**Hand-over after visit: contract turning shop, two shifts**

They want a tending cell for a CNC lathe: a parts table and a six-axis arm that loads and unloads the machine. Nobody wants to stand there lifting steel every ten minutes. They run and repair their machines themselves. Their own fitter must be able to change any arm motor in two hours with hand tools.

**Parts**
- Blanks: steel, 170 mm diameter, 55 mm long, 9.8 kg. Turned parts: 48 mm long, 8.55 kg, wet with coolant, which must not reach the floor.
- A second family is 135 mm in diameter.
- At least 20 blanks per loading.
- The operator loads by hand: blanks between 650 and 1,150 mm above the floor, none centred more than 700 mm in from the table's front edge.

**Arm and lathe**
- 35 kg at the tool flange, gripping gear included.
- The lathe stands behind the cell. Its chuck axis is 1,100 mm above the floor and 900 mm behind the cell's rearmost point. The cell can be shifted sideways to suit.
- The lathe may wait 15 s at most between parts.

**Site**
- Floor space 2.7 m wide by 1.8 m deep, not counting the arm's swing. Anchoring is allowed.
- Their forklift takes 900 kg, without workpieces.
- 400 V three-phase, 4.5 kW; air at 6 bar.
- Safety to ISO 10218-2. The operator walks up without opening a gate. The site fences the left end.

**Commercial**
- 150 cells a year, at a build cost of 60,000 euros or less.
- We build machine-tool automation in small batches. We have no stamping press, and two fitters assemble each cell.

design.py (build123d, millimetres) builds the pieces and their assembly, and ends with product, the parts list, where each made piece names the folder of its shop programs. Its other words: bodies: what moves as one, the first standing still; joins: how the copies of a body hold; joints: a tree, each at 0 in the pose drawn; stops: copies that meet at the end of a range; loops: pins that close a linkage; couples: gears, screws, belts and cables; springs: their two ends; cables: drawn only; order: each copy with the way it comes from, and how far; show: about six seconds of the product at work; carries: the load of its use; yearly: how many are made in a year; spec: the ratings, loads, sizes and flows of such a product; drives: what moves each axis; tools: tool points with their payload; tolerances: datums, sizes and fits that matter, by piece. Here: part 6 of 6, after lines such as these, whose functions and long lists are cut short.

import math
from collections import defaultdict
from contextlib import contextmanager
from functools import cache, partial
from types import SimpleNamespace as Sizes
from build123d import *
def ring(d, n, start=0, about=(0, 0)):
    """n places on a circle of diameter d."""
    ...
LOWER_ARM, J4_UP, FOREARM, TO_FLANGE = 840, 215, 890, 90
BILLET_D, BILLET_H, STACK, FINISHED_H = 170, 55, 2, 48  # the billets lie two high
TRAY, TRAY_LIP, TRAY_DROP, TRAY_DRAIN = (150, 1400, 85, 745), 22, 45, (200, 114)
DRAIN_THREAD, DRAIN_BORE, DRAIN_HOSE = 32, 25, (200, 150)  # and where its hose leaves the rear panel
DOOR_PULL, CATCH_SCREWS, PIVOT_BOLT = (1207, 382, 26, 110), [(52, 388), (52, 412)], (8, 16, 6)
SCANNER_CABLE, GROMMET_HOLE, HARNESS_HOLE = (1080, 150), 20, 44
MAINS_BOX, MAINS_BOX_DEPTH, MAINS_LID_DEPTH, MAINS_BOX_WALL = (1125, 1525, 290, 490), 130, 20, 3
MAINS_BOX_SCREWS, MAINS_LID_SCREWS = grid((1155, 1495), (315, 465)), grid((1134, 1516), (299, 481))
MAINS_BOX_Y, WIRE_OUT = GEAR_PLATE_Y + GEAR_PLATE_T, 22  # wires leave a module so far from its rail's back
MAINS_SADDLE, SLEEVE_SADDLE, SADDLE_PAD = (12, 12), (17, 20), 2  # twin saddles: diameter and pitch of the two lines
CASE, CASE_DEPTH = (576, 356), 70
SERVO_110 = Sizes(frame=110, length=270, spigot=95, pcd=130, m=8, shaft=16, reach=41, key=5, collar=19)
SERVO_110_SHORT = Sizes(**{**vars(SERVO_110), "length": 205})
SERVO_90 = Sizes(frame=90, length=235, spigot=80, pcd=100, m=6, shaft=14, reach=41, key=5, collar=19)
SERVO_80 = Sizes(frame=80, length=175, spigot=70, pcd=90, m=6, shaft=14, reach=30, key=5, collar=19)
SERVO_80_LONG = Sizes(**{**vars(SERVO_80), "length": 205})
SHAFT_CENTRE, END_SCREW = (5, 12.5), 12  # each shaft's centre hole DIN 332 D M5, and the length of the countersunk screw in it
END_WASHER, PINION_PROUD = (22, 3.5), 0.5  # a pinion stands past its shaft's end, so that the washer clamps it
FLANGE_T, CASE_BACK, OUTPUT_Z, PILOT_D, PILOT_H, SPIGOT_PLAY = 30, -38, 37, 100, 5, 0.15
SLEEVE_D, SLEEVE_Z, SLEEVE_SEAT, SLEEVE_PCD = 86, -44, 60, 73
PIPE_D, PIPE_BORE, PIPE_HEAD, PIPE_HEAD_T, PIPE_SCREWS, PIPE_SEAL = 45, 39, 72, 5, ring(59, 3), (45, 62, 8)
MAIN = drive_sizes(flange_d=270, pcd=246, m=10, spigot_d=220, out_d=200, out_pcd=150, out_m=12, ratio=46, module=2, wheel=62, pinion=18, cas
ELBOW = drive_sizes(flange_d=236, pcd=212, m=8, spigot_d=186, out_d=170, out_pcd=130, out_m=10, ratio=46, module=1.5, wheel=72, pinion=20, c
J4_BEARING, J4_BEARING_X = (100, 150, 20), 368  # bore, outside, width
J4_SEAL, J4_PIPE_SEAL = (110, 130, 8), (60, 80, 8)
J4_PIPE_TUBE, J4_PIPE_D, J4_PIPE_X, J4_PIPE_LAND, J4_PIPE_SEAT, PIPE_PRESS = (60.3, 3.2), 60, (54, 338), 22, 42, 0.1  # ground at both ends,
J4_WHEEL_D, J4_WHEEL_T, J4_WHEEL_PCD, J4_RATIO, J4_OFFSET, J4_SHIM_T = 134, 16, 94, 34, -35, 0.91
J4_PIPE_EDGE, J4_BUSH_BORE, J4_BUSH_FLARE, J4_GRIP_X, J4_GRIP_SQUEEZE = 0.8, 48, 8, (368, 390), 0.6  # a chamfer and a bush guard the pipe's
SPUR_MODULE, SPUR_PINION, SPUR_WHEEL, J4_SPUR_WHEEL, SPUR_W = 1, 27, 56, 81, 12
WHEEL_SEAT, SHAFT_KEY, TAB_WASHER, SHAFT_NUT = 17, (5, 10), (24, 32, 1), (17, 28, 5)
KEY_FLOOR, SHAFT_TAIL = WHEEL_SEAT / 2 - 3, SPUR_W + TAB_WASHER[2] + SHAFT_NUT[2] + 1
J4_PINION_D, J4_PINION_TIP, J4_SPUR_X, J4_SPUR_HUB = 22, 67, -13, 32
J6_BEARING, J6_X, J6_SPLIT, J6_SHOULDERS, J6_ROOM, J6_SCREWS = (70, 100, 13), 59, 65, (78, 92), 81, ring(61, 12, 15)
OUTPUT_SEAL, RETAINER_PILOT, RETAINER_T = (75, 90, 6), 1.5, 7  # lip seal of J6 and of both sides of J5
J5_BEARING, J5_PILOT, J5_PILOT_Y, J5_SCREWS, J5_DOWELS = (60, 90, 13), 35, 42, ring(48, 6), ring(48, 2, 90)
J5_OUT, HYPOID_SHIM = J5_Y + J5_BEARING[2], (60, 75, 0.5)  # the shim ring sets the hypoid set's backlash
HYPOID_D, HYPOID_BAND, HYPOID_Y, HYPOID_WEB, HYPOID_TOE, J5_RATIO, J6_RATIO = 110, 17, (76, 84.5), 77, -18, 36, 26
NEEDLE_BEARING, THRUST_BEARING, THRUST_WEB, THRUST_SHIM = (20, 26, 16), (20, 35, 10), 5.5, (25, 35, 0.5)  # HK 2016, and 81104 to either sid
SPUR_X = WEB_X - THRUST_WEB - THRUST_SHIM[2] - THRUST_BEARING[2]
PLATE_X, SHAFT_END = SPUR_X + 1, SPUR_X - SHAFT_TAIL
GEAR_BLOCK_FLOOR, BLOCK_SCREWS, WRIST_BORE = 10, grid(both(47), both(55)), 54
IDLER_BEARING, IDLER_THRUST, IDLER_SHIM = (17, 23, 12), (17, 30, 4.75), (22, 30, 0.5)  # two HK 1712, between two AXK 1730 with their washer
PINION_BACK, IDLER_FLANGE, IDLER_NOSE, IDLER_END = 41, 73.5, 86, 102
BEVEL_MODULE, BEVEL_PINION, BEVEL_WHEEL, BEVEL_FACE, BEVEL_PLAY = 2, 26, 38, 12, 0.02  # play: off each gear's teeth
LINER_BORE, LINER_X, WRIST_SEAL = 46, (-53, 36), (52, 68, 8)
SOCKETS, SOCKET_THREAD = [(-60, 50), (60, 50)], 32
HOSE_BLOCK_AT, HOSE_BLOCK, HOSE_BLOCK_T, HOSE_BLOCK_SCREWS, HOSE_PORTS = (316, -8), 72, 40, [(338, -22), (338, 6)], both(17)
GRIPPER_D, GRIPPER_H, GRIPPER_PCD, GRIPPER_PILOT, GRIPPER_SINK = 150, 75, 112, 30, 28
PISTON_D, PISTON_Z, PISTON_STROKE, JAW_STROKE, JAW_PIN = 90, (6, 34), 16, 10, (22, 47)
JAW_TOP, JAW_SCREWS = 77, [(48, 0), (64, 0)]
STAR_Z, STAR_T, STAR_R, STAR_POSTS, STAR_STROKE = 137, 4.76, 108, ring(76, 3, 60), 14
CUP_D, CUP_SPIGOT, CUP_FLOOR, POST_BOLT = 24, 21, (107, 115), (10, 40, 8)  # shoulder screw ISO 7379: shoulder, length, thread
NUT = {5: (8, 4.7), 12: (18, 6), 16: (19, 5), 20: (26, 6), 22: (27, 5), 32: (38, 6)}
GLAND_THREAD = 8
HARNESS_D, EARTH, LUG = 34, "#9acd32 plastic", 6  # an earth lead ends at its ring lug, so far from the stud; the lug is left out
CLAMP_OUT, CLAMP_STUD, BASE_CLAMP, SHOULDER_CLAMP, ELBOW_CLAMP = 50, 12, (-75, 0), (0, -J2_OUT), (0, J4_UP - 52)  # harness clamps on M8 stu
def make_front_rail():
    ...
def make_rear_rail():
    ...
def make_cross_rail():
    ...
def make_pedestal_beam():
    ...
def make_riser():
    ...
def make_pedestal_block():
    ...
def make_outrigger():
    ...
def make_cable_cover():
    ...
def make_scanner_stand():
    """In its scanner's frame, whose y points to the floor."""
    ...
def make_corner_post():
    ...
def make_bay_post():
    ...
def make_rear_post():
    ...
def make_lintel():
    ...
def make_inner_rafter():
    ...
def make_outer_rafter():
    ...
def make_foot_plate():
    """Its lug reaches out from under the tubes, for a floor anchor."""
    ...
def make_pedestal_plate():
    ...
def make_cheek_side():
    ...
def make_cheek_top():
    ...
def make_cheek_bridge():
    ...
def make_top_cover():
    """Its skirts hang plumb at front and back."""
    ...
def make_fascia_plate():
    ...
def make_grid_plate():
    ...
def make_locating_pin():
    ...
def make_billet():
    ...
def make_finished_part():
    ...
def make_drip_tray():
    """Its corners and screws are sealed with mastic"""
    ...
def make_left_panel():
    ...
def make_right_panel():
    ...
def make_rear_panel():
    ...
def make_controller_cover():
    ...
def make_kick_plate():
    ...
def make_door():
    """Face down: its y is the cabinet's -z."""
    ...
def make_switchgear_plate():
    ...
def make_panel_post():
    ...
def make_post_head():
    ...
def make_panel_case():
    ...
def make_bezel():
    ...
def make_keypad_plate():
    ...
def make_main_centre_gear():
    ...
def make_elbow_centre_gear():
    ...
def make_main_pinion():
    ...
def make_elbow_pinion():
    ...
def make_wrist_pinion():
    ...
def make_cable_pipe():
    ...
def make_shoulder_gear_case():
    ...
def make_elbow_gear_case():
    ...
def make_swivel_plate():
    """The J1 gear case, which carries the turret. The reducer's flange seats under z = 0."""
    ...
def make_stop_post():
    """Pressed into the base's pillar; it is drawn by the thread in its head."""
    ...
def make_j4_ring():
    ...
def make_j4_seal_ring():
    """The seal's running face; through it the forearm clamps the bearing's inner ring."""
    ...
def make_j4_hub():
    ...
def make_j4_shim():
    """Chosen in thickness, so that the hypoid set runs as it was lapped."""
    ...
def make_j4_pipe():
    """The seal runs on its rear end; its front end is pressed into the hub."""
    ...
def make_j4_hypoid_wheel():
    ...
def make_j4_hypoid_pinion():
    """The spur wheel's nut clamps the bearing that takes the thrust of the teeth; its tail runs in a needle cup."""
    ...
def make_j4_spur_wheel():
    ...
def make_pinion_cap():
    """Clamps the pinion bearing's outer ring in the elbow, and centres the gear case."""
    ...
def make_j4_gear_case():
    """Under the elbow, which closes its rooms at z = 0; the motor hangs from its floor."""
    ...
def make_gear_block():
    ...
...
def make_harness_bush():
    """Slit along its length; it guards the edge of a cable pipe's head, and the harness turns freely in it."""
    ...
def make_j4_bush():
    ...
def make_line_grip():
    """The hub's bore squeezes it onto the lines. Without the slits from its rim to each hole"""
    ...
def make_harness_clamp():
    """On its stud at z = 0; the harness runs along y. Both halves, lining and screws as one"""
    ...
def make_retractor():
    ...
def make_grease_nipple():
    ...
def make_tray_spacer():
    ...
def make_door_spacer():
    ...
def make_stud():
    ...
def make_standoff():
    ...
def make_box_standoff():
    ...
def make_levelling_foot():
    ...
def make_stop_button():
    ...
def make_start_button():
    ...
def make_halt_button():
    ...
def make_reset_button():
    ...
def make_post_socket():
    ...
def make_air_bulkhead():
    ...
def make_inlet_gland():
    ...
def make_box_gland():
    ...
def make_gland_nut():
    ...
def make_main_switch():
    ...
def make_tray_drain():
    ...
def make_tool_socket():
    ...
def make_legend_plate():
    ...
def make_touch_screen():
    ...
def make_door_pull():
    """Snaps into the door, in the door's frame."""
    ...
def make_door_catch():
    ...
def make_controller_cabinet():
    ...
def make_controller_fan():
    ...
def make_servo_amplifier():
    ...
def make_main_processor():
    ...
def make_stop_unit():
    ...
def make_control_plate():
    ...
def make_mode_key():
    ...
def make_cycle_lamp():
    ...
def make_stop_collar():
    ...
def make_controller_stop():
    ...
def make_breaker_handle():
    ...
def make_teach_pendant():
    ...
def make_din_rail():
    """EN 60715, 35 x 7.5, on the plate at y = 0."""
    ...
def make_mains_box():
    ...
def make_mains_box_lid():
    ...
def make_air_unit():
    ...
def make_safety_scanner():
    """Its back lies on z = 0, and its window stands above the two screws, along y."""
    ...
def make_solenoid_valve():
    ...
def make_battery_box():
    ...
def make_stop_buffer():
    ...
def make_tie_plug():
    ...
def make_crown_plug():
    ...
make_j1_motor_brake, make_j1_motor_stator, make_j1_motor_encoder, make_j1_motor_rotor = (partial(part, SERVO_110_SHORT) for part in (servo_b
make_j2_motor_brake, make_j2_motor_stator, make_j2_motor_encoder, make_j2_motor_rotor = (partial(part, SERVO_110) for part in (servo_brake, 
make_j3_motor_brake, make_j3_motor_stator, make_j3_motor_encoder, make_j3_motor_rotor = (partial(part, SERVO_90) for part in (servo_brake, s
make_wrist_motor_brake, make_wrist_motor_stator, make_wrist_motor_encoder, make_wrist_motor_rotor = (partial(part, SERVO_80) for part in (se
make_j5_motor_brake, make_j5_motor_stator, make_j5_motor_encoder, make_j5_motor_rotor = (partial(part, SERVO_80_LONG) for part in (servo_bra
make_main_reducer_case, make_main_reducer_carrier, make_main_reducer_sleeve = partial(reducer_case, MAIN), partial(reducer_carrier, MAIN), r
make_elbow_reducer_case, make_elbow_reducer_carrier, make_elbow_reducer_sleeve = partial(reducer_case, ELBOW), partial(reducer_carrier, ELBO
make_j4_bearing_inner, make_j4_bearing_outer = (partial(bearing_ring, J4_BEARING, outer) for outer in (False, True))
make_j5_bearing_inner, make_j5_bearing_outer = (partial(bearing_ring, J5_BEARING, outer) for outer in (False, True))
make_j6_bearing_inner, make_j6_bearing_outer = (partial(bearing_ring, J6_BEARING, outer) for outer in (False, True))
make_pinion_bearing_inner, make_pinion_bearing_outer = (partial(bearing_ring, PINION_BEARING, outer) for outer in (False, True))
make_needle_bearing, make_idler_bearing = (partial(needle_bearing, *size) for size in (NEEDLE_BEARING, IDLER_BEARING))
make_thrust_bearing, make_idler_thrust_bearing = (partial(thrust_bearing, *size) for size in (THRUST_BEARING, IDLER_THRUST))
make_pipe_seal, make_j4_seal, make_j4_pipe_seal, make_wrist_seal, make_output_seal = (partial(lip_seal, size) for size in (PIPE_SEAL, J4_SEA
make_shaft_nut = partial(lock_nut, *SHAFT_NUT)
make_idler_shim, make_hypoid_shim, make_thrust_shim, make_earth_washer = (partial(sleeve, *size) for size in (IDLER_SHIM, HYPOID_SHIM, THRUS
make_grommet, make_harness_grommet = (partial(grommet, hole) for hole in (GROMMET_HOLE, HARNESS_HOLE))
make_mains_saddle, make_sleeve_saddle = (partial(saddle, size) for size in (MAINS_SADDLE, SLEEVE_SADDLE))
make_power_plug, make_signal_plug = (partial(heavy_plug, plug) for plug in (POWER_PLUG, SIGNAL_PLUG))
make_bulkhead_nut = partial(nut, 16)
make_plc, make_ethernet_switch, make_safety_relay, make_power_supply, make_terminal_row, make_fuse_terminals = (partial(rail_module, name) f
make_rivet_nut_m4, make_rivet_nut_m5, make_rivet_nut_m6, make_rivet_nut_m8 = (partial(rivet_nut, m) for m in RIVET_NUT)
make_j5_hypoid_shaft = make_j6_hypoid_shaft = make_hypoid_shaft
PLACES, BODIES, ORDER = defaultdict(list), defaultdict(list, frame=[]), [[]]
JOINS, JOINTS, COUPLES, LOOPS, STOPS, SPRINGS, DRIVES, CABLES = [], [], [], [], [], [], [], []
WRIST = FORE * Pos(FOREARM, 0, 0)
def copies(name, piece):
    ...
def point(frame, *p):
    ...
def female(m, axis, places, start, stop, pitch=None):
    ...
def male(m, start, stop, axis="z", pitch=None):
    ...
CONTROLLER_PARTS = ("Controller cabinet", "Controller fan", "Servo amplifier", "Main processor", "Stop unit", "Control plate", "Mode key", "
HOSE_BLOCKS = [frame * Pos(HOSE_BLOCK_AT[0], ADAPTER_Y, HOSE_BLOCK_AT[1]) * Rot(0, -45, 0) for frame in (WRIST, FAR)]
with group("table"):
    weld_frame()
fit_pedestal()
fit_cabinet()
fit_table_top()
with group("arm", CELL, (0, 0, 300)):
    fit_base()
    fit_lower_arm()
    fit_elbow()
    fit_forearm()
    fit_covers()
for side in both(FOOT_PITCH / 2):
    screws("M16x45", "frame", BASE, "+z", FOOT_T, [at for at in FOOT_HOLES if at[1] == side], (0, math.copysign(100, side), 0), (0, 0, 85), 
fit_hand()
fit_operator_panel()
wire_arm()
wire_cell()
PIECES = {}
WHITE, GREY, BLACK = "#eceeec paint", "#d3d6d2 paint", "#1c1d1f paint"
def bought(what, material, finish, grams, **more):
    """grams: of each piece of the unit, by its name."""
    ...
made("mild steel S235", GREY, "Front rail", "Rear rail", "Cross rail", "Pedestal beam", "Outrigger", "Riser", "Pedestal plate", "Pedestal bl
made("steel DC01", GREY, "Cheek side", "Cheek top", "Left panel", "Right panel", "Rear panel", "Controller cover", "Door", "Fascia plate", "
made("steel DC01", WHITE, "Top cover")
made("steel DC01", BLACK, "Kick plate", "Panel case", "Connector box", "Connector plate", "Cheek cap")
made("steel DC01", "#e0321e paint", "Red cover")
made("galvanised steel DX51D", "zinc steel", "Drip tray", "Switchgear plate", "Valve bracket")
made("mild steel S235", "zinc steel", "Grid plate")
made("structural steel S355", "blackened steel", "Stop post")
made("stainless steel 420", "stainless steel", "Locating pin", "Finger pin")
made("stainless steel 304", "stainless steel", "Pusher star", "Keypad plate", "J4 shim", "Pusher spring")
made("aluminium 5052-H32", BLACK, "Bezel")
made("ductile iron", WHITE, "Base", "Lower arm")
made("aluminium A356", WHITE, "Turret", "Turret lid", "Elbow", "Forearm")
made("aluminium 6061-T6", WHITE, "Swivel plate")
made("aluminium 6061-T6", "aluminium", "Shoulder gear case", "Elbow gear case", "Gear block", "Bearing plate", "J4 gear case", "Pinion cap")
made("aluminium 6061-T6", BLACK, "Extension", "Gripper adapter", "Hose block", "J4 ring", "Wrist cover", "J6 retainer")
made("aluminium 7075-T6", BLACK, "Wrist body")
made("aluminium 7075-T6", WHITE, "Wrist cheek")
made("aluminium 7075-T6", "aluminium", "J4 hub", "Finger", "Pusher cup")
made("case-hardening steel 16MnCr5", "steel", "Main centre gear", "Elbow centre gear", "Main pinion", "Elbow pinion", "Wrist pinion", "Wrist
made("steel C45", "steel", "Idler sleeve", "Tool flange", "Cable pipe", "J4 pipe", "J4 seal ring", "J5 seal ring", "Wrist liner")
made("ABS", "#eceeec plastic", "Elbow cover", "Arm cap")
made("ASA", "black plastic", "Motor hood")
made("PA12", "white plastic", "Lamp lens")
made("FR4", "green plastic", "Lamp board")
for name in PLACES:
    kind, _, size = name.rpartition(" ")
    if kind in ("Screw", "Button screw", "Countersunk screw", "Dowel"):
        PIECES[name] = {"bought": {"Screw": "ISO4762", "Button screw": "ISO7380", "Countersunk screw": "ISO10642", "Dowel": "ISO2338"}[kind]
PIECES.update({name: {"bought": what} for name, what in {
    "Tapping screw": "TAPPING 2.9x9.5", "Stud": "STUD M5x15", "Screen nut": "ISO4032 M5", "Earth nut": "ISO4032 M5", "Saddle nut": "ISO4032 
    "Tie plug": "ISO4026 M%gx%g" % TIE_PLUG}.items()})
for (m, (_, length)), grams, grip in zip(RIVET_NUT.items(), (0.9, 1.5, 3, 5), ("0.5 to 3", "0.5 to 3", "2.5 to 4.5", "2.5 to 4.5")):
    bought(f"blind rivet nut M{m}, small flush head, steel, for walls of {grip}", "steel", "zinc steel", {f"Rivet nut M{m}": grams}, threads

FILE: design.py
for kind, rating, grams in (("J1", "2 kW 6.4 N m, 5000 rpm at most, 110 frame", (2300, 4600, 400, 1700)), ("J2", "3 kW 14 N m, 5000 rpm at most, 110 frame", (2600, 6400, 400, 2300)),
                            ("J3", "2 kW 6.4 N m, 6000 rpm at most, 90 frame", (1500, 3400, 300, 1100)), ("Wrist", "1 kW 3.18 N m, 6000 rpm at most, 80 frame", (900, 1800, 150, 650)),
                            ("J5", "1.5 kW 4.77 N m, 6000 rpm at most, 80 frame", (900, 2400, 150, 850))):
    bought(f"AC servo motor {rating}, with shaft seal, 24 V brake and absolute encoder", "steel", BLACK, {f"{kind} motor {part}": mass for part, mass in zip(("brake", "stator", "encoder", "rotor"), grams)})
    PIECES[f"{kind} motor encoder"].update(material="PA6-GF30", finish="red plastic")
    PIECES[f"{kind} motor rotor"].update(finish="steel")
for kind, motor in (("J1", SERVO_110_SHORT), ("J2", SERVO_110), ("J3", SERVO_90), ("Wrist", SERVO_80), ("J5", SERVO_80_LONG)):
    PIECES[f"{kind} motor rotor"]["threads"] = female(SHAFT_CENTRE[0], "z", [(0, 0)], motor.reach, motor.reach - SHAFT_CENTRE[1])
bought("countersunk shaft end washer %g x %g for M5" % END_WASHER, "steel", "blackened steel", {"End washer": 9})
for kind, drive, grams in (("Main", MAIN, (11500, 11000, 800)), ("Elbow", ELBOW, (8500, 7500, 800))):
    bought(f"hollow cycloidal reducer {drive.ratio}:1, flange {drive.flange_d}, with main bearings and seals", "steel", "blackened steel", {f"{kind} reducer {part}": mass for part, mass in zip(("case", "carrier", "sleeve"), grams)})
    PIECES[f"{kind} reducer case"]["threads"] = female(6, "z", drive.case_screws, CASE_BACK, CASE_BACK + 16)
    PIECES[f"{kind} reducer carrier"]["threads"] = female(drive.out_m, "z", drive.out_holes, OUTPUT_Z, OUTPUT_Z - 24) + female(4, "z", PIPE_SCREWS, OUTPUT_Z + PILOT_H, OUTPUT_Z + PILOT_H - 10)
    PIECES[f"{kind} reducer sleeve"]["threads"] = female(5, "z", ring(SLEEVE_PCD, 6), SLEEVE_Z, SLEEVE_Z + 14)
# A hypoid set is a lapped wheel and pinion without a case, from a gear cutter, who finishes hub and shaft to order; their teeth are left out
bought(f"hypoid reducer set {J4_RATIO}:1, ring {J4_WHEEL_D}, hardened and lapped", "steel", "steel", {"J4 hypoid wheel": 950, "J4 hypoid pinion": 300})
PIECES["J4 hypoid pinion"]["threads"] = male(WHEEL_SEAT, J4_SPUR_X - SPUR_W + 1, J4_SPUR_X - SHAFT_TAIL + 0.5, "x", 1)
bought("sealed double row angular contact bearing 3205, 25 x 52 x 20.6", "steel", "steel", {"Pinion bearing inner": 80, "Pinion bearing outer": 100})
bought(f"lock nut KM3, M{WHEEL_SEAT} x 1", "steel", "steel", {"Shaft nut": 13}, threads=female(WHEEL_SEAT, "z", [(0, 0)], 0, SHAFT_NUT[2], pitch=1))
bought("tab washer MB3", "steel", "steel", {"Tab washer": 3})
bought("needle cup HK 2016, 20 x 26 x 16", "steel", "steel", {"Needle bearing": 19})
bought("closed needle cup BK 1412, 14 x 20 x 12", "steel", "steel", {"Tail bearing": 13})
bought("cylindrical roller thrust bearing 81104, 20 x 35 x 10", "steel", "steel", {"Thrust bearing": 37})
bought("needle cup HK 1712, 17 x 23 x 12", "steel", "steel", {"Idler bearing": 12})
bought("needle thrust cage AXK 1730 with washer LS 1730, 17 x 30 x 4.75", "steel", "steel", {"Idler thrust bearing": 15})
for name, size, grams in (("Idler shim", IDLER_SHIM, 1.3), ("Hypoid shim", HYPOID_SHIM, 6), ("Thrust shim", THRUST_SHIM, 1.8)):
    bought("shim ring DIN 988 %g x %g x %g" % size, "steel", "steel", {name: grams})
bought(f"hypoid reducer set {J5_RATIO}:1, ring {HYPOID_D}, hardened and lapped", "steel", "steel", {"J5 hypoid wheel": 900, "J5 hypoid shaft": 430})
bought(f"hypoid reducer set {J6_RATIO}:1, ring {HYPOID_D}, hardened and lapped", "steel", "steel", {"J6 hypoid wheel": 650, "J6 hypoid shaft": 430})
for joint in ("J5", "J6"):
    PIECES[f"{joint} hypoid shaft"]["threads"] = male(WHEEL_SEAT, SPUR_X - SPUR_W + 1, SHAFT_END, "x", 1)
bought(f"bevel gear pair, module {BEVEL_MODULE}, {BEVEL_PINION} and {BEVEL_WHEEL} teeth, hardened, ground and lapped, with splined pinion shaft", "steel", "steel", {"Bevel pinion": 250, "Bevel wheel": 720})
PIECES["Bevel pinion"]["threads"] = female(6, "y", [(0, 0)], IDLER_END - 0.5, IDLER_END - 14.5)

PIECES["Bevel wheel"]["threads"] = female(4, "x", J6_SCREWS, J6_SPLIT, J6_SPLIT - 13)
for joint, size, grams in (("J4", J4_BEARING, (650, 800)), ("J5", J5_BEARING, (130, 170)), ("J6", J6_BEARING, (160, 190))):
    bought("sealed crossed roller bearing %g x %g x %g, with a whole outer ring" % size, "steel", "steel", {f"{joint} bearing inner": grams[0], f"{joint} bearing outer": grams[1]})
for name, size, grams in (("Pipe seal", PIPE_SEAL, 14), ("J4 seal", J4_SEAL, 40), ("J4 pipe seal", J4_PIPE_SEAL, 22), ("Wrist seal", WRIST_SEAL, 15), ("Output seal", OUTPUT_SEAL, 16)):
    bought("shaft seal %g x %g x %g, NBR" % size, "rubber", "black rubber", {name: grams})
bought("parallel key DIN 6885 B %g x %g x %g" % (SHAFT_KEY[0], *SHAFT_KEY), "steel", "steel", {"Shaft key": 2})
bought("cone-head grease nipple M6 x 1 to DIN 71412", "steel", "zinc steel", {"Grease nipple": 3}, threads=male(6, 0, -5.5))
bought(f"slit guide bush {HARNESS_D + 2} for a {PIPE_BORE} bore, NBR", "rubber", "black rubber", {"Harness bush": 8})
bought("extra large washer ISO 7094 M6", "steel", "zinc steel", {"Idler washer": 5})
bought("toothed washer DIN 6798 A for M5", "steel", "zinc steel", {"Earth washer": 0.3})
bought(f"bell-mouth guide bush {J4_BUSH_BORE} for a 54 bore, NBR", "rubber", "black rubber", {"J4 bush": 25})
bought(f"slit cable insert {WRIST_BORE} with ten holes, NBR", "rubber", "black rubber", {"Line grip": 50})
bought(f"rubber-lined split cable clamp {HARNESS_D} on an M8 stud", "PA6", "black plastic", {"Harness clamp": 45}, threads=male(8, 0, -CLAMP_STUD))
for name, (d, _), grams in (("Mains saddle", MAINS_SADDLE, 5), ("Sleeve saddle", SLEEVE_SADDLE, 8)):
    bought(f"twin cable saddle 2 x {d} with rubber pad", "PA6", "black plastic", {name: grams})
bought("spring retractor 5 N, with 300 mm of cord and a ring", "PA6", "black plastic", {"Retractor": 14})
bought("rectangular connector 24 B, earthed metal housing and hood, six modules of 6 contacts 500 V 16 A", "aluminium", "grey paint", {"Power plug": 850})
bought("rectangular connector 16 B, earthed metal housing and hood, 72 contacts 250 V 10 A", "aluminium", "grey paint", {"Signal plug": 600})
bought("push-in bulkhead union M16 x 1 for 8 mm tube", "brass", "nickel", {"Air bulkhead": 30}, threads=male(16, 0, -16, pitch=1))
bought("lock nut M16 x 1", "brass", "nickel", {"Bulkhead nut": 5}, threads=female(16, "z", [(0, 0)], 0, NUT[16][1], pitch=1))
bought("tank outlet M32 with gasket and hose tail", "PA6", "black plastic", {"Tray drain": 25}, threads=male(DRAIN_THREAD, 0, -16))
bought("stop buffer 60 x 29, rubber on a steel core, M16 stud", "steel", "black rubber", {"Stop buffer": 420}, threads=male(16, 0, -20))
bought("blanking bolt M12 with collar", "steel", "zinc steel", {"Crown plug": 50}, threads=male(12, 0, -12))
bought("encoder battery box 6 V with lithium cells", "PA6", "black plastic", {"Battery box": 120})
bought("5/2 double solenoid valve 24 V 1 W", "aluminium", "grey plastic", {"Solenoid valve": 140})
bought("circular socket M32 with cap, for a second tool", "aluminium", "aluminium", {"Tool socket": 190}, threads=male(SOCKET_THREAD, 0, -16))
bought("lock nut M32 x 1.5", "brass", "nickel", {"Socket nut": 22}, threads=female(SOCKET_THREAD, "z", [(0, 0)], 0, NUT[SOCKET_THREAD][1]))
bought("lock nut M22 x 1.5", "PA6", "black plastic", {"Panel nut": 3}, threads=female(22, "z", [(0, 0)], 0, NUT[22][1]))
for name, what, finish in (("Stop button", "emergency stop button 22 mm, 2 NC, 24 V", "red plastic"), ("Start button", "lit push button 22 mm, 1 NO, 24 V", "green plastic"),
                           ("Halt button", "lit push button 22 mm, 1 NC, 24 V", "red plastic"), ("Reset button", "push button 22 mm, 1 NO, 24 V", "dark grey plastic"),
                           ("Post socket", "USB and network socket 22 mm with cap", "black plastic"),
                           ("Main switch", "lockable three-pole main switch 400 V 25 A with covered terminals, 22 mm", "red plastic")):
    bought(what, "PA6", finish, {name: 50}, threads=male(22, 0, -16))
for name in ("Inlet gland", "Box gland"):
    bought("nylon cable gland M20 x 1.5 with strain relief, its insert to suit the line", "PA6", "black plastic", {name: 13}, threads=male(20, 0, -GLAND_THREAD))
bought("insulating enclosure 400 x 200 x 150, IP 66, with screwed lid", "PC", "grey plastic", {"Mains box": 950, "Mains box lid": 400})
PIECES["Mains box"]["threads"] = female(4, "y", MAINS_LID_SCREWS, MAINS_BOX_Y + MAINS_BOX_DEPTH, MAINS_BOX_Y + MAINS_BOX_DEPTH - 14)
bought("nylon lock nut M20 x 1.5", "PA6", "black plastic", {"Gland nut": 2}, threads=female(20, "z", [(0, 0)], 0, NUT[20][1]))
bought("legend plate for an emergency stop, self-adhesive", "PC", "yellow plastic", {"Legend plate": 6})
bought("panel PC with 15 inch touch screen, 24 V 40 W", "aluminium", "#e6e8fa plastic", {"Touch screen": 3800})
bought("hexagon standoff M5 x 70", "steel", "zinc steel", {"Standoff": 26}, threads=female(5, "z", [(0, 0)], 0, 14) + female(5, "z", [(0, 0)], CASE_DEPTH, CASE_DEPTH - 14))
bought("hexagon standoff M5 x 70, male and female", "steel", "zinc steel", {"Box standoff": 29}, threads=male(5, 0, -10) + female(5, "z", [(0, 0)], CASE_DEPTH, CASE_DEPTH - 14))
bought("levelling foot 64, M12", "steel", "zinc steel", {"Levelling foot": 190}, threads=male(12, 10.5, 55))
bought(f"spacer sleeve 6.4 x 12 x {TRAY_DROP}", "steel", "zinc steel", {"Tray spacer": 29})
for name, (d, length, m), grams in (("Pivot bolt", PIVOT_BOLT, 13), ("Pusher bolt", POST_BOLT, 39)):
    bought(f"shoulder screw ISO 7379 {d} x {length}, M{m}", "steel", "blackened steel", {name: grams}, threads=male(m, 0, -m - 5))
bought("spacer sleeve 8.2 x 12 x 13.5", "PA6", "black plastic", {"Door spacer": 1})
for name, hole, grams in (("Grommet", GROMMET_HOLE, 1), ("Harness grommet", HARNESS_HOLE, 3)):
    bought(f"open grommet {hole - 4} for a {hole} hole, EPDM", "rubber", "black rubber", {name: grams})
bought("recessed snap-in pull 26 x 110", "ABS", "grey plastic", {"Door pull": 14})
bought("magnetic catch 40 N", "PA6", "black plastic", {"Door catch": 25})
bought("robot controller 400 V 4.5 kVA, with breaker, six-axis amplifier, stop unit with two contactors, and fan", "steel", "black plastic",
       dict(zip(CONTROLLER_PARTS, (19000, 700, 14000, 2600, 3000, 300, 60, 40, 10, 60, 200))))
for name, finish in (("Controller cabinet", "#4a4c4e paint"), ("Servo amplifier", "yellow plastic"), ("Cycle lamp", "#20e070 plastic"), ("Stop collar", "yellow plastic"), ("Controller stop", "red plastic"), ("Mode key", "nickel")):
    PIECES[name]["finish"] = finish
bought("teach pendant 24 V with stop button and enabling switch", "ABS", "#2a2b2d plastic", {"Teach pendant": 1000})
bought("mounting rail EN 60715 35 x 7.5", "steel", "zinc steel", {"DIN rail": 110})
for name, what, grams in (("Power supply", "rail power supply 400 V to 24 V 10 A", 900), ("PLC", "rail PLC 24 V, 16 inputs, 16 outputs", 400), ("Ethernet switch", "rail Ethernet switch 24 V, 5 ports", 200),
                          ("Safety relay", "two-channel safety relay 24 V with monitored reset", 220), ("Terminal row", "rail terminals 400 V with fuses and earth terminal", 250),
                          ("Fuse terminals", "rail fuse terminals 24 V, 2 A for the arm and 6.3 A for the cabinet, with 0 V terminals", 90)):
    bought(f"{what}, with spring clip", "PA6", "grey plastic", {name: grams})
bought("air service unit 6 bar: shut-off and dump valve, filter regulator, gauge and 24 V pressure switch", "aluminium", "grey plastic", {"Air unit": 420})
bought("safety laser scanner 24 V 8 W", "aluminium", "yellow plastic", {"Safety scanner": 1200})
bought("three-jaw gripper 150 with air cylinder 90, 10 mm a jaw, and jaw sensor", "aluminium", "#7d7350 paint", {"Gripper body": 1700, "Gripper piston": 300, "Gripper jaw": 160, "Jaw sensor": 10})
PIECES["Gripper body"]["threads"] = female(POST_BOLT[2], "z", STAR_POSTS, GRIPPER_H, GRIPPER_H - 15)
PIECES["Gripper jaw"].update(material="steel", finish="steel", threads=female(6, "z", JAW_SCREWS, JAW_TOP, JAW_TOP - 14))
bought("double pilot check valve, flanged, with O-rings", "aluminium", "brass", {"Check valve": 170})
bought("push-in fitting M10 for 6 mm tube", "brass", "nickel", {"Hose fitting": 22}, threads=male(10, 0, -8))
bought(f"sawn round bar C45, {BILLET_D} x {BILLET_H}", "steel", "steel", {"Billet": 9800}, prop=True)
bought(f"turned blank C45, {BILLET_D} x {FINISHED_H}", "steel", "steel", {"Finished part": 8550}, prop=True)


def pose(seconds, *angles):
    return {"move": {f"J{k}": angle for k, angle in enumerate(angles, 1)}, "seconds": seconds}


if __name__ == "__main__":
    assembly = Compound(children=[
        *copies("Front rail", make_front_rail()),  # Front rail
        *copies("Cross rail", make_cross_rail()),  # Cross rail
        *copies("Rear rail", make_rear_rail()),  # Rear rail
        *copies("Pedestal beam", make_pedestal_beam()),  # Pedestal beam
        *copies("Outrigger", make_outrigger()),  # Outrigger
        *copies("Pedestal block", make_pedestal_block()),  # Pedestal block
        *copies("Scanner stand", make_scanner_stand()),  # Scanner stand
        *copies("Foot plate", make_foot_plate()),  # Foot plate
        *copies("Corner post", make_corner_post()),  # Corner post
        *copies("Bay post", make_bay_post()),  # Bay post
        *copies("Rear post", make_rear_post()),  # Rear post
        *copies("Lintel", make_lintel()),  # Lintel
        *copies("Outer rafter", make_outer_rafter()),  # Outer rafter
        *copies("Inner rafter", make_inner_rafter()),  # Inner rafter
        *copies("Cheek side", make_cheek_side()),  # Cheek side
        *copies("Cheek bridge", make_cheek_bridge()),  # Cheek bridge
        *copies("Cheek top", make_cheek_top()),  # Cheek top
        *copies("Button screw M6x10", make_button_screw(6, 10)),  # Button screw M6x10
        *copies("Levelling foot", make_levelling_foot()),  # Levelling foot
        *copies("Foot nut", make_foot_nut()),  # Foot nut
        *copies("Rivet nut M6", make_rivet_nut_m6()),  # Rivet nut M6
        *copies("Rivet nut M4", make_rivet_nut_m4()),  # Rivet nut M4
        *copies("Rivet nut M8", make_rivet_nut_m8()),  # Rivet nut M8
        *copies("Rivet nut M5", make_rivet_nut_m5()),  # Rivet nut M5
        *copies("Pedestal plate", make_pedestal_plate()),  # Pedestal plate
        *copies("Riser", make_riser()),  # Riser
        *copies("Dowel 12x40", make_dowel(12, 40)),  # Dowel 12x40
        *copies("Screw M16x60", make_screw(16, 60)),  # Screw M16x60
        *copies("Switchgear plate", make_switchgear_plate()),  # Switchgear plate
        *copies("Stud", make_stud()),  # Stud
        *copies("Earth washer", make_earth_washer()),  # Earth washer
        *copies("Earth nut", make_earth_nut()),  # Earth nut
        *copies("DIN rail", make_din_rail()),  # DIN rail
        *copies("PLC", make_plc()),  # PLC
        *copies("Ethernet switch", make_ethernet_switch()),  # Ethernet switch
        *copies("Safety relay", make_safety_relay()),  # Safety relay
        *copies("Button screw M5x12", make_button_screw(5, 12)),  # Button screw M5x12
        *copies("Mains box", make_mains_box()),  # Mains box
        *copies("Box gland", make_box_gland()),  # Box gland
        *copies("Gland nut", make_gland_nut()),  # Gland nut
        *copies("Button screw M5x16", make_button_screw(5, 16)),  # Button screw M5x16
        *copies("Terminal row", make_terminal_row()),  # Terminal row
        *copies("Fuse terminals", make_fuse_terminals()),  # Fuse terminals
        *copies("Power supply", make_power_supply()),  # Power supply
        *copies("Mains box lid", make_mains_box_lid()),  # Mains box lid
        *copies("Screw M4x30", make_screw(4, 30)),  # Screw M4x30
        *copies("Air unit", make_air_unit()),  # Air unit
        *copies("Button screw M8x16", make_button_screw(8, 16)),  # Button screw M8x16
        *copies("Mains saddle", make_mains_saddle()),  # Mains saddle
        *copies("Drip tray", make_drip_tray()),  # Drip tray
        *copies("Tray drain", make_tray_drain()),  # Tray drain
        *copies("Socket nut", make_socket_nut()),  # Socket nut
        *copies("Tray spacer", make_tray_spacer()),  # Tray spacer
        *copies("Screw M6x60", make_screw(6, 60)),  # Screw M6x60
        *copies("Controller cabinet", make_controller_cabinet()),  # Controller cabinet
        *copies("Controller fan", make_controller_fan()),  # Controller fan
        *copies("Servo amplifier", make_servo_amplifier()),  # Servo amplifier
        *copies("Main processor", make_main_processor()),  # Main processor
        *copies("Stop unit", make_stop_unit()),  # Stop unit
        *copies("Control plate", make_control_plate()),  # Control plate
        *copies("Mode key", make_mode_key()),  # Mode key
        *copies("Cycle lamp", make_cycle_lamp()),  # Cycle lamp
        *copies("Stop collar", make_stop_collar()),  # Stop collar
        *copies("Controller stop", make_controller_stop()),  # Controller stop
        *copies("Breaker handle", make_breaker_handle()),  # Breaker handle
        *copies("Teach pendant", make_teach_pendant()),  # Teach pendant
        *copies("Door catch", make_door_catch()),  # Door catch
        *copies("Screw M4x25", make_screw(4, 25)),  # Screw M4x25
        *copies("Right panel", make_right_panel()),  # Right panel
        *copies("Button screw M6x16", make_button_screw(6, 16)),  # Button screw M6x16
        *copies("Door spacer", make_door_spacer()),  # Door spacer
        *copies("Door", make_door()),  # Door
        *copies("Door pull", make_door_pull()),  # Door pull
        *copies("Pivot bolt", make_pivot_bolt()),  # Pivot bolt
        *copies("Left panel", make_left_panel()),  # Left panel
        *copies("Saddle nut", make_saddle_nut()),  # Saddle nut
        *copies("Main switch", make_main_switch()),  # Main switch
        *copies("Panel nut", make_panel_nut()),  # Panel nut
        *copies("Controller cover", make_controller_cover()),  # Controller cover
        *copies("Kick plate", make_kick_plate()),  # Kick plate
        *copies("Rear panel", make_rear_panel()),  # Rear panel
        *copies("Grommet", make_grommet()),  # Grommet
        *copies("Inlet gland", make_inlet_gland()),  # Inlet gland
        *copies("Safety scanner", make_safety_scanner()),  # Safety scanner
        *copies("Button screw M6x20", make_button_screw(6, 20)),  # Button screw M6x20
        *copies("Grid plate", make_grid_plate()),  # Grid plate
        *copies("Button screw M8x12", make_button_screw(8, 12)),  # Button screw M8x12
        *copies("Top cover", make_top_cover()),  # Top cover
        *copies("Fascia plate", make_fascia_plate()),  # Fascia plate
        *copies("Button screw M4x10", make_button_screw(4, 10)),  # Button screw M4x10
        *copies("Locating pin", make_locating_pin()),  # Locating pin
        *copies("Finished part", make_finished_part()),  # Finished part
        *copies("Billet", make_billet()),  # Billet
        *copies("Base", make_base()),  # Base
        *copies("Stop post", make_stop_post()),  # Stop post
        *copies("Battery box", make_battery_box()),  # Battery box
        *copies("Screw M4x10", make_screw(4, 10)),  # Screw M4x10
        *copies("Swivel plate", make_swivel_plate()),  # Swivel plate
        *copies("Pipe seal", make_pipe_seal()),  # Pipe seal
        *copies("Main reducer case", make_main_reducer_case()),  # Main reducer case
        *copies("Main reducer carrier", make_main_reducer_carrier()),  # Main reducer carrier
        *copies("Main reducer sleeve", make_main_reducer_sleeve()),  # Main reducer sleeve
        *copies("Cable pipe", make_cable_pipe()),  # Cable pipe
        *copies("Screw M4x12", make_screw(4, 12)),  # Screw M4x12
        *copies("Harness bush", make_harness_bush()),  # Harness bush
        *copies("Main centre gear", make_main_centre_gear()),  # Main centre gear
        *copies("Screw M5x25", make_screw(5, 25)),  # Screw M5x25
        *copies("Screw M10x35", make_screw(10, 35)),  # Screw M10x35
        *copies("Grease nipple", make_grease_nipple()),  # Grease nipple
        *copies("J1 motor brake", make_j1_motor_brake()),  # J1 motor brake
        *copies("J1 motor stator", make_j1_motor_stator()),  # J1 motor stator
        *copies("J1 motor encoder", make_j1_motor_encoder()),  # J1 motor encoder
        *copies("J1 motor rotor", make_j1_motor_rotor()),  # J1 motor rotor
        *copies("Main pinion", make_main_pinion()),  # Main pinion
        *copies("End washer", make_end_washer()),  # End washer
        *copies("Countersunk screw M5x12", make_sunk_screw(SHAFT_CENTRE[0], END_SCREW)),  # Countersunk screw M5x12
        *copies("Screw M8x25", make_screw(8, 25)),  # Screw M8x25
        *copies("Dowel 10x24", make_dowel(10, 24)),  # Dowel 10x24
        *copies("Turret", make_turret()),  # Turret
        *copies("Dowel 6x20", make_dowel(6, 20)),  # Dowel 6x20
        *copies("Shoulder gear case", make_shoulder_gear_case()),  # Shoulder gear case
        *copies("J2 motor brake", make_j2_motor_brake()),  # J2 motor brake
        *copies("J2 motor stator", make_j2_motor_stator()),  # J2 motor stator
        *copies("J2 motor encoder", make_j2_motor_encoder()),  # J2 motor encoder
        *copies("J2 motor rotor", make_j2_motor_rotor()),  # J2 motor rotor
        *copies("Harness clamp", make_harness_clamp()),  # Harness clamp
        *copies("Screw M16x25", make_screw(16, 25)),  # Screw M16x25
        *copies("Crown plug", make_crown_plug()),  # Crown plug
        *copies("Screw M16x45", make_screw(16, 45)),  # Screw M16x45
        *copies("Turret lid", make_turret_lid()),  # Turret lid
        *copies("Screw M6x16", make_screw(6, 16)),  # Screw M6x16
        *copies("Screw M12x40", make_screw(12, 40)),  # Screw M12x40
        *copies("Connector box", make_connector_box()),  # Connector box
        *copies("Standoff", make_standoff()),  # Standoff
        *copies("Button screw M5x8", make_button_screw(5, 8)),  # Button screw M5x8
        *copies("Box standoff", make_box_standoff()),  # Box standoff
        *copies("Connector plate", make_connector_plate()),  # Connector plate
        *copies("Air bulkhead", make_air_bulkhead()),  # Air bulkhead
        *copies("Bulkhead nut", make_bulkhead_nut()),  # Bulkhead nut
        *copies("Power plug", make_power_plug()),  # Power plug
        *copies("Signal plug", make_signal_plug()),  # Signal plug
        *copies("Screw M5x10", make_screw(5, 10)),  # Screw M5x10
        *copies("Lower arm", make_lower_arm()),  # Lower arm
        *copies("Stop buffer", make_stop_buffer()),  # Stop buffer
        *copies("Arm cap", make_arm_cap()),  # Arm cap
        *copies("Screw M5x12", make_screw(5, 12)),  # Screw M5x12
        *copies("Elbow", make_elbow()),  # Elbow
        *copies("Tie plug", make_tie_plug()),  # Tie plug
        *copies("Elbow reducer case", make_elbow_reducer_case()),  # Elbow reducer case
        *copies("Elbow reducer carrier", make_elbow_reducer_carrier()),  # Elbow reducer carrier
        *copies("Elbow reducer sleeve", make_elbow_reducer_sleeve()),  # Elbow reducer sleeve
        *copies("Elbow centre gear", make_elbow_centre_gear()),  # Elbow centre gear
        *copies("Screw M8x35", make_screw(8, 35)),  # Screw M8x35
        *copies("Elbow gear case", make_elbow_gear_case()),  # Elbow gear case
        *copies("J3 motor brake", make_j3_motor_brake()),  # J3 motor brake
        *copies("J3 motor stator", make_j3_motor_stator()),  # J3 motor stator
        *copies("J3 motor encoder", make_j3_motor_encoder()),  # J3 motor encoder
        *copies("J3 motor rotor", make_j3_motor_rotor()),  # J3 motor rotor
        *copies("Elbow pinion", make_elbow_pinion()),  # Elbow pinion
        *copies("Screw M6x20", make_screw(6, 20)),  # Screw M6x20
        *copies("J4 pipe seal", make_j4_pipe_seal()),  # J4 pipe seal
        *copies("Screw M10x40", make_screw(10, 40)),  # Screw M10x40
        *copies("Forearm", make_forearm()),  # Forearm
        *copies("Retractor", make_retractor()),  # Retractor
        *copies("Screw M4x20", make_screw(4, 20)),  # Screw M4x20
        *copies("J4 seal ring", make_j4_seal_ring()),  # J4 seal ring
        *copies("J4 ring", make_j4_ring()),  # J4 ring
        *copies("J4 seal", make_j4_seal()),  # J4 seal
        *copies("J4 bearing inner", make_j4_bearing_inner()),  # J4 bearing inner
        *copies("J4 bearing outer", make_j4_bearing_outer()),  # J4 bearing outer
        *copies("J4 hub", make_j4_hub()),  # J4 hub
        *copies("Screw M8x60", make_screw(8, 60)),  # Screw M8x60
        *copies("Line grip", make_line_grip()),  # Line grip
        *copies("J4 shim", make_j4_shim()),  # J4 shim
        *copies("J4 hypoid wheel", make_j4_hypoid_wheel()),  # J4 hypoid wheel
        *copies("J4 pipe", make_j4_pipe()),  # J4 pipe
        *copies("Screw M8x30", make_screw(8, 30)),  # Screw M8x30
        *copies("J4 hypoid pinion", make_j4_hypoid_pinion()),  # J4 hypoid pinion
        *copies("Pinion bearing inner", make_pinion_bearing_inner()),  # Pinion bearing inner
        *copies("Pinion bearing outer", make_pinion_bearing_outer()),  # Pinion bearing outer
        *copies("Pinion cap", make_pinion_cap()),  # Pinion cap
        *copies("Shaft key", make_shaft_key()),  # Shaft key
        *copies("J4 spur wheel", make_j4_spur_wheel()),  # J4 spur wheel
        *copies("Tab washer", make_tab_washer()),  # Tab washer
        *copies("Shaft nut", make_shaft_nut()),  # Shaft nut
        *copies("J4 gear case", make_j4_gear_case()),  # J4 gear case
        *copies("Tail bearing", make_tail_bearing()),  # Tail bearing
        *copies("Screw M6x50", make_screw(6, 50)),  # Screw M6x50
        *copies("Wrist motor brake", make_wrist_motor_brake()),  # Wrist motor brake
        *copies("Wrist motor stator", make_wrist_motor_stator()),  # Wrist motor stator
        *copies("Wrist motor encoder", make_wrist_motor_encoder()),  # Wrist motor encoder
        *copies("Wrist motor rotor", make_wrist_motor_rotor()),  # Wrist motor rotor
        *copies("Wrist pinion", make_wrist_pinion()),  # Wrist pinion
        *copies("Wrist body", make_wrist_body()),  # Wrist body
        *copies("Dowel 6x28", make_dowel(6, 28)),  # Dowel 6x28
        *copies("Bevel pinion", make_bevel_pinion()),  # Bevel pinion
        *copies("Bevel wheel", make_bevel_wheel()),  # Bevel wheel
        *copies("Wrist liner", make_wrist_liner()),  # Wrist liner
        *copies("J6 bearing inner", make_j6_bearing_inner()),  # J6 bearing inner
        *copies("J6 bearing outer", make_j6_bearing_outer()),  # J6 bearing outer
        *copies("J6 retainer", make_j6_retainer()),  # J6 retainer
        *copies("Output seal", make_output_seal()),  # Output seal
        *copies("Tool flange", make_tool_flange()),  # Tool flange
        *copies("Screw M5x16", make_screw(5, 16)),  # Screw M5x16
        *copies("Wrist cover", make_wrist_cover()),  # Wrist cover
        *copies("Wrist seal", make_wrist_seal()),  # Wrist seal
        *copies("J5 seal ring", make_j5_seal_ring()),  # J5 seal ring
        *copies("Wrist cheek", make_wrist_cheek()),  # Wrist cheek
        *copies("J5 bearing inner", make_j5_bearing_inner()),  # J5 bearing inner
        *copies("J5 bearing outer", make_j5_bearing_outer()),  # J5 bearing outer
        *copies("Needle bearing", make_needle_bearing()),  # Needle bearing
        *copies("Button screw M6x8", make_button_screw(6, 8)),  # Button screw M6x8
        *copies("Sleeve saddle", make_sleeve_saddle()),  # Sleeve saddle
        *copies("Hypoid shim", make_hypoid_shim()),  # Hypoid shim
        *copies("J5 hypoid wheel", make_j5_hypoid_wheel()),  # J5 hypoid wheel
        *copies("Screw M5x35", make_screw(5, 35)),  # Screw M5x35
        *copies("Idler thrust bearing", make_idler_thrust_bearing()),  # Idler thrust bearing
        *copies("Idler shim", make_idler_shim()),  # Idler shim
        *copies("Idler sleeve", make_idler_sleeve()),  # Idler sleeve
        *copies("Idler bearing", make_idler_bearing()),  # Idler bearing

        *copies("Screw M5x30", make_screw(5, 30)),  # Screw M5x30
        *copies("J6 hypoid wheel", make_j6_hypoid_wheel()),  # J6 hypoid wheel
        *copies("Idler washer", make_idler_washer()),  # Idler washer
        *copies("Button screw M6x12", make_button_screw(6, 12)),  # Button screw M6x12
        *copies("J5 hypoid shaft", make_j5_hypoid_shaft()),  # J5 hypoid shaft
        *copies("Thrust bearing", make_thrust_bearing()),  # Thrust bearing
        *copies("Cheek cap", make_cheek_cap()),  # Cheek cap
        *copies("Button screw M4x8", make_button_screw(4, 8)),  # Button screw M4x8
        *copies("J6 hypoid shaft", make_j6_hypoid_shaft()),  # J6 hypoid shaft
        *copies("Bearing plate", make_bearing_plate()),  # Bearing plate
        *copies("Screw M8x40", make_screw(8, 40)),  # Screw M8x40
        *copies("Thrust shim", make_thrust_shim()),  # Thrust shim
        *copies("Wrist wheel", make_wrist_wheel()),  # Wrist wheel
        *copies("Gear block", make_gear_block()),  # Gear block
        *copies("Dowel 8x50", make_dowel(8, 50)),  # Dowel 8x50
        *copies("Screw M6x35", make_screw(6, 35)),  # Screw M6x35
        *copies("J5 motor brake", make_j5_motor_brake()),  # J5 motor brake
        *copies("J5 motor stator", make_j5_motor_stator()),  # J5 motor stator
        *copies("J5 motor encoder", make_j5_motor_encoder()),  # J5 motor encoder
        *copies("J5 motor rotor", make_j5_motor_rotor()),  # J5 motor rotor
        *copies("Screw M8x80", make_screw(8, 80)),  # Screw M8x80
        *copies("Elbow cover", make_elbow_cover()),  # Elbow cover
        *copies("Motor hood", make_motor_hood()),  # Motor hood
        *copies("Screw M5x60", make_screw(5, 60)),  # Screw M5x60
        *copies("Valve bracket", make_valve_bracket()),  # Valve bracket
        *copies("Harness grommet", make_harness_grommet()),  # Harness grommet
        *copies("Clinch nut", make_clinch_nut()),  # Clinch nut
        *copies("Screw M6x12", make_screw(6, 12)),  # Screw M6x12
        *copies("J4 bush", make_j4_bush()),  # J4 bush
        *copies("Solenoid valve", make_solenoid_valve()),  # Solenoid valve
        *copies("Tool socket", make_tool_socket()),  # Tool socket
        *copies("Red cover", make_red_cover()),  # Red cover
        *copies("Lamp lens", make_lamp_lens()),  # Lamp lens
        *copies("Lamp board", make_lamp_board()),  # Lamp board
        *copies("Tapping screw", make_tapping_screw()),  # Tapping screw
        *copies("Extension", make_extension()),  # Extension
        *copies("Gripper adapter", make_gripper_adapter()),  # Gripper adapter
        *copies("Hose block", make_hose_block()),  # Hose block
        *copies("Check valve", make_check_valve()),  # Check valve
        *copies("Hose fitting", make_hose_fitting()),  # Hose fitting
        *copies("Screw M6x40", make_screw(6, 40)),  # Screw M6x40
        *copies("Gripper body", make_gripper_body()),  # Gripper body
        *copies("Gripper piston", make_gripper_piston()),  # Gripper piston
        *copies("Jaw sensor", make_jaw_sensor()),  # Jaw sensor
        *copies("Gripper jaw", make_gripper_jaw()),  # Gripper jaw
        *copies("Finger", make_finger()),  # Finger
        *copies("Finger pin", make_finger_pin()),  # Finger pin
        *copies("Screw M6x25", make_screw(6, 25)),  # Screw M6x25
        *copies("Pusher spring", make_pusher_spring()),  # Pusher spring
        *copies("Pusher star", make_pusher_star()),  # Pusher star
        *copies("Pusher cup", make_pusher_cup()),  # Pusher cup
        *copies("Pusher bolt", make_pusher_bolt()),  # Pusher bolt
        *copies("Cable cover", make_cable_cover()),  # Cable cover
        *copies("Panel post", make_panel_post()),  # Panel post
        *copies("Post head", make_post_head()),  # Post head
        *copies("Post socket", make_post_socket()),  # Post socket
        *copies("Panel case", make_panel_case()),  # Panel case
        *copies("Bezel", make_bezel()),  # Bezel
        *copies("Touch screen", make_touch_screen()),  # Touch screen
        *copies("Screen nut", make_screen_nut()),  # Screen nut
        *copies("Legend plate", make_legend_plate()),  # Legend plate
        *copies("Stop button", make_stop_button()),  # Stop button
        *copies("Keypad plate", make_keypad_plate()),  # Keypad plate
        *copies("Start button", make_start_button()),  # Start button
        *copies("Halt button", make_halt_button()),  # Halt button
        *copies("Reset button", make_reset_button()),  # Reset button
    ])

product = {
    "name": "Lathe tending cell with a six-axis arm",
    "yearly": 150,
    "pieces": PIECES,
    "bodies": dict(BODIES),
    "joins": JOINS,
    "joints": JOINTS,
    "stops": STOPS,
    "loops": LOOPS,
    "couples": COUPLES,
    "springs": SPRINGS,
    "drives": DRIVES,
    "tools": [{"on": "Tool flange-1", "at": point(WRIST, TO_FLANGE, 0, 0), "payload_kg": 35}],
    # 400 V three-phase, 16 A: inlet gland, main switch in the left panel, fused terminals, the controller's breaker. Terminals and supply lie in a closed box with a screwed lid, and saddles hold both cables to the switch.
    # Earth: from the earth terminal to the studs on switchgear plate, door, left panel and rear panel; to controller and arm by a core of their power cables; to the frame through the bare switchgear plate.
    # 560 V link, 60 A peak in all: the six-axis amplifier; the power trunk, one module of the base's power plug for each motor, and one cable to each through the hollow joints.
    # 24 V 3 A brake rail: the amplifier's six brake outputs; two cores in each power cable, and a lead on to each brake.
    # 5 V 2 A encoder rail, backed by the 6 V battery: the amplifier; the signal trunk, the base's signal plug, and one cable to each encoder.
    # 24 V 10 A: the rail supply, through a 6.3 A fuse for PLC, switch, safety relay, screen and buttons, and through a 2 A fuse and a cable of its own to the signal plug, for the lamp board.
    # The lamp board lights the lamp, switches the four valve coils, and passes the jaw sensors and spare sockets to the controller, by cores of the signal trunk.
    # Emergency stop: the panel's button and the lathe's chain to the safety relay, which the reset button rearms; its contacts go to the lathe, and to the stop unit, as do controller stop and pendant.
    # Protective stop: three scanners, on the stop unit's 24 V and fence inputs. It ramps the motors down, then opens its contactors and sets the brakes; the controller stays on.
    # Only the restart button lifts it. That stands on the site's fence, outside the fields and the arm's reach, and is wired through the fifth inlet; the panel's start button only readies the job.
    # One scanner watches the floor behind the cell. Two watch the operator's side, each the other's shadow and both flanks of the panel post; the site fences the table's left end.
    # Seven foot plates are anchored to the floor, the anchors left out
    # The controller's fan runs from its own supply. Air at 6 bar: inlet, regulator, the base's bulkhead union, valves, check valves, grippers.
    "cables": CABLES,
    "order": ORDER[0],
    # The far column of nests lies beyond gripper B, which points along the hand: gripper A, which points across it, serves that column
    "show": [
        pose(1.4, 20.9, 23.97, 10.14, -178.43, -10.75, -16.21),  # over a billet of the far column
        pose(0.4, 19.41, 24.16, 2.45, -183.73, -18.66, -11.22),
        pose(0.3, 18.78, 24.62, -0.32, -184.88, -21.92, -10.25),  # the fingers round it
        {"move": {"grip A": 6.5}, "seconds": 0.3},
        pose(0.3, 19.41, 24.16, 2.45, -183.73, -18.66, -11.22),
        pose(0.4, 20.9, 23.97, 10.14, -178.43, -10.75, -16.21),
        pose(1.4, -76.2, 33.4, 26.9, -89.5, -94.8, 6.5),  # the other gripper takes the turned part out of the lathe's chuck
        {"move": {"grip B": PISTON_STROKE}, "seconds": 0.5},
        pose(0.9, -94.7, 8.2, -5.1, -46.4, 19, 134.8),  # the billet into the chuck
        {"move": {"grip A": 0}, "seconds": 0.3},
        pose(1.3, 0, 0, 0, 0, 0, 0),
    ],
    "tolerances": {"together": [["J5 seal ring", "Wrist body"]],  # reamed with the bought J5 wheel
                   "J4 hub": {"features": [{"at": [J4_PIPE_X[1] - J4_PIPE_SEAT / 2, J4_PIPE_D / 2, 0], "size": "H7"}]}},  # this fit alone holds and seals the pipe
    "carries": [{"on": ["Grid plate-1"], "newtons": 2400}],  # twelve stacks of billets
    # The arm's 250 kg, and an estimate of 520 kg for hand, table, controller and panel; the workpieces come on top
    "spec": {"grams": 770000, "volts": 400, "watts": 4500,
             "flows": [{"of": "air", "bar": 6, "bore": 4, "in": point(at, -HOSE_BLOCK / 2 - 14, HOSE_BLOCK_T / 2, port), "out": point(at, HOSE_BLOCK / 2 + 28, HOSE_BLOCK_T / 2, port)}
                       for at in HOSE_BLOCKS for port in HOSE_PORTS]},
}
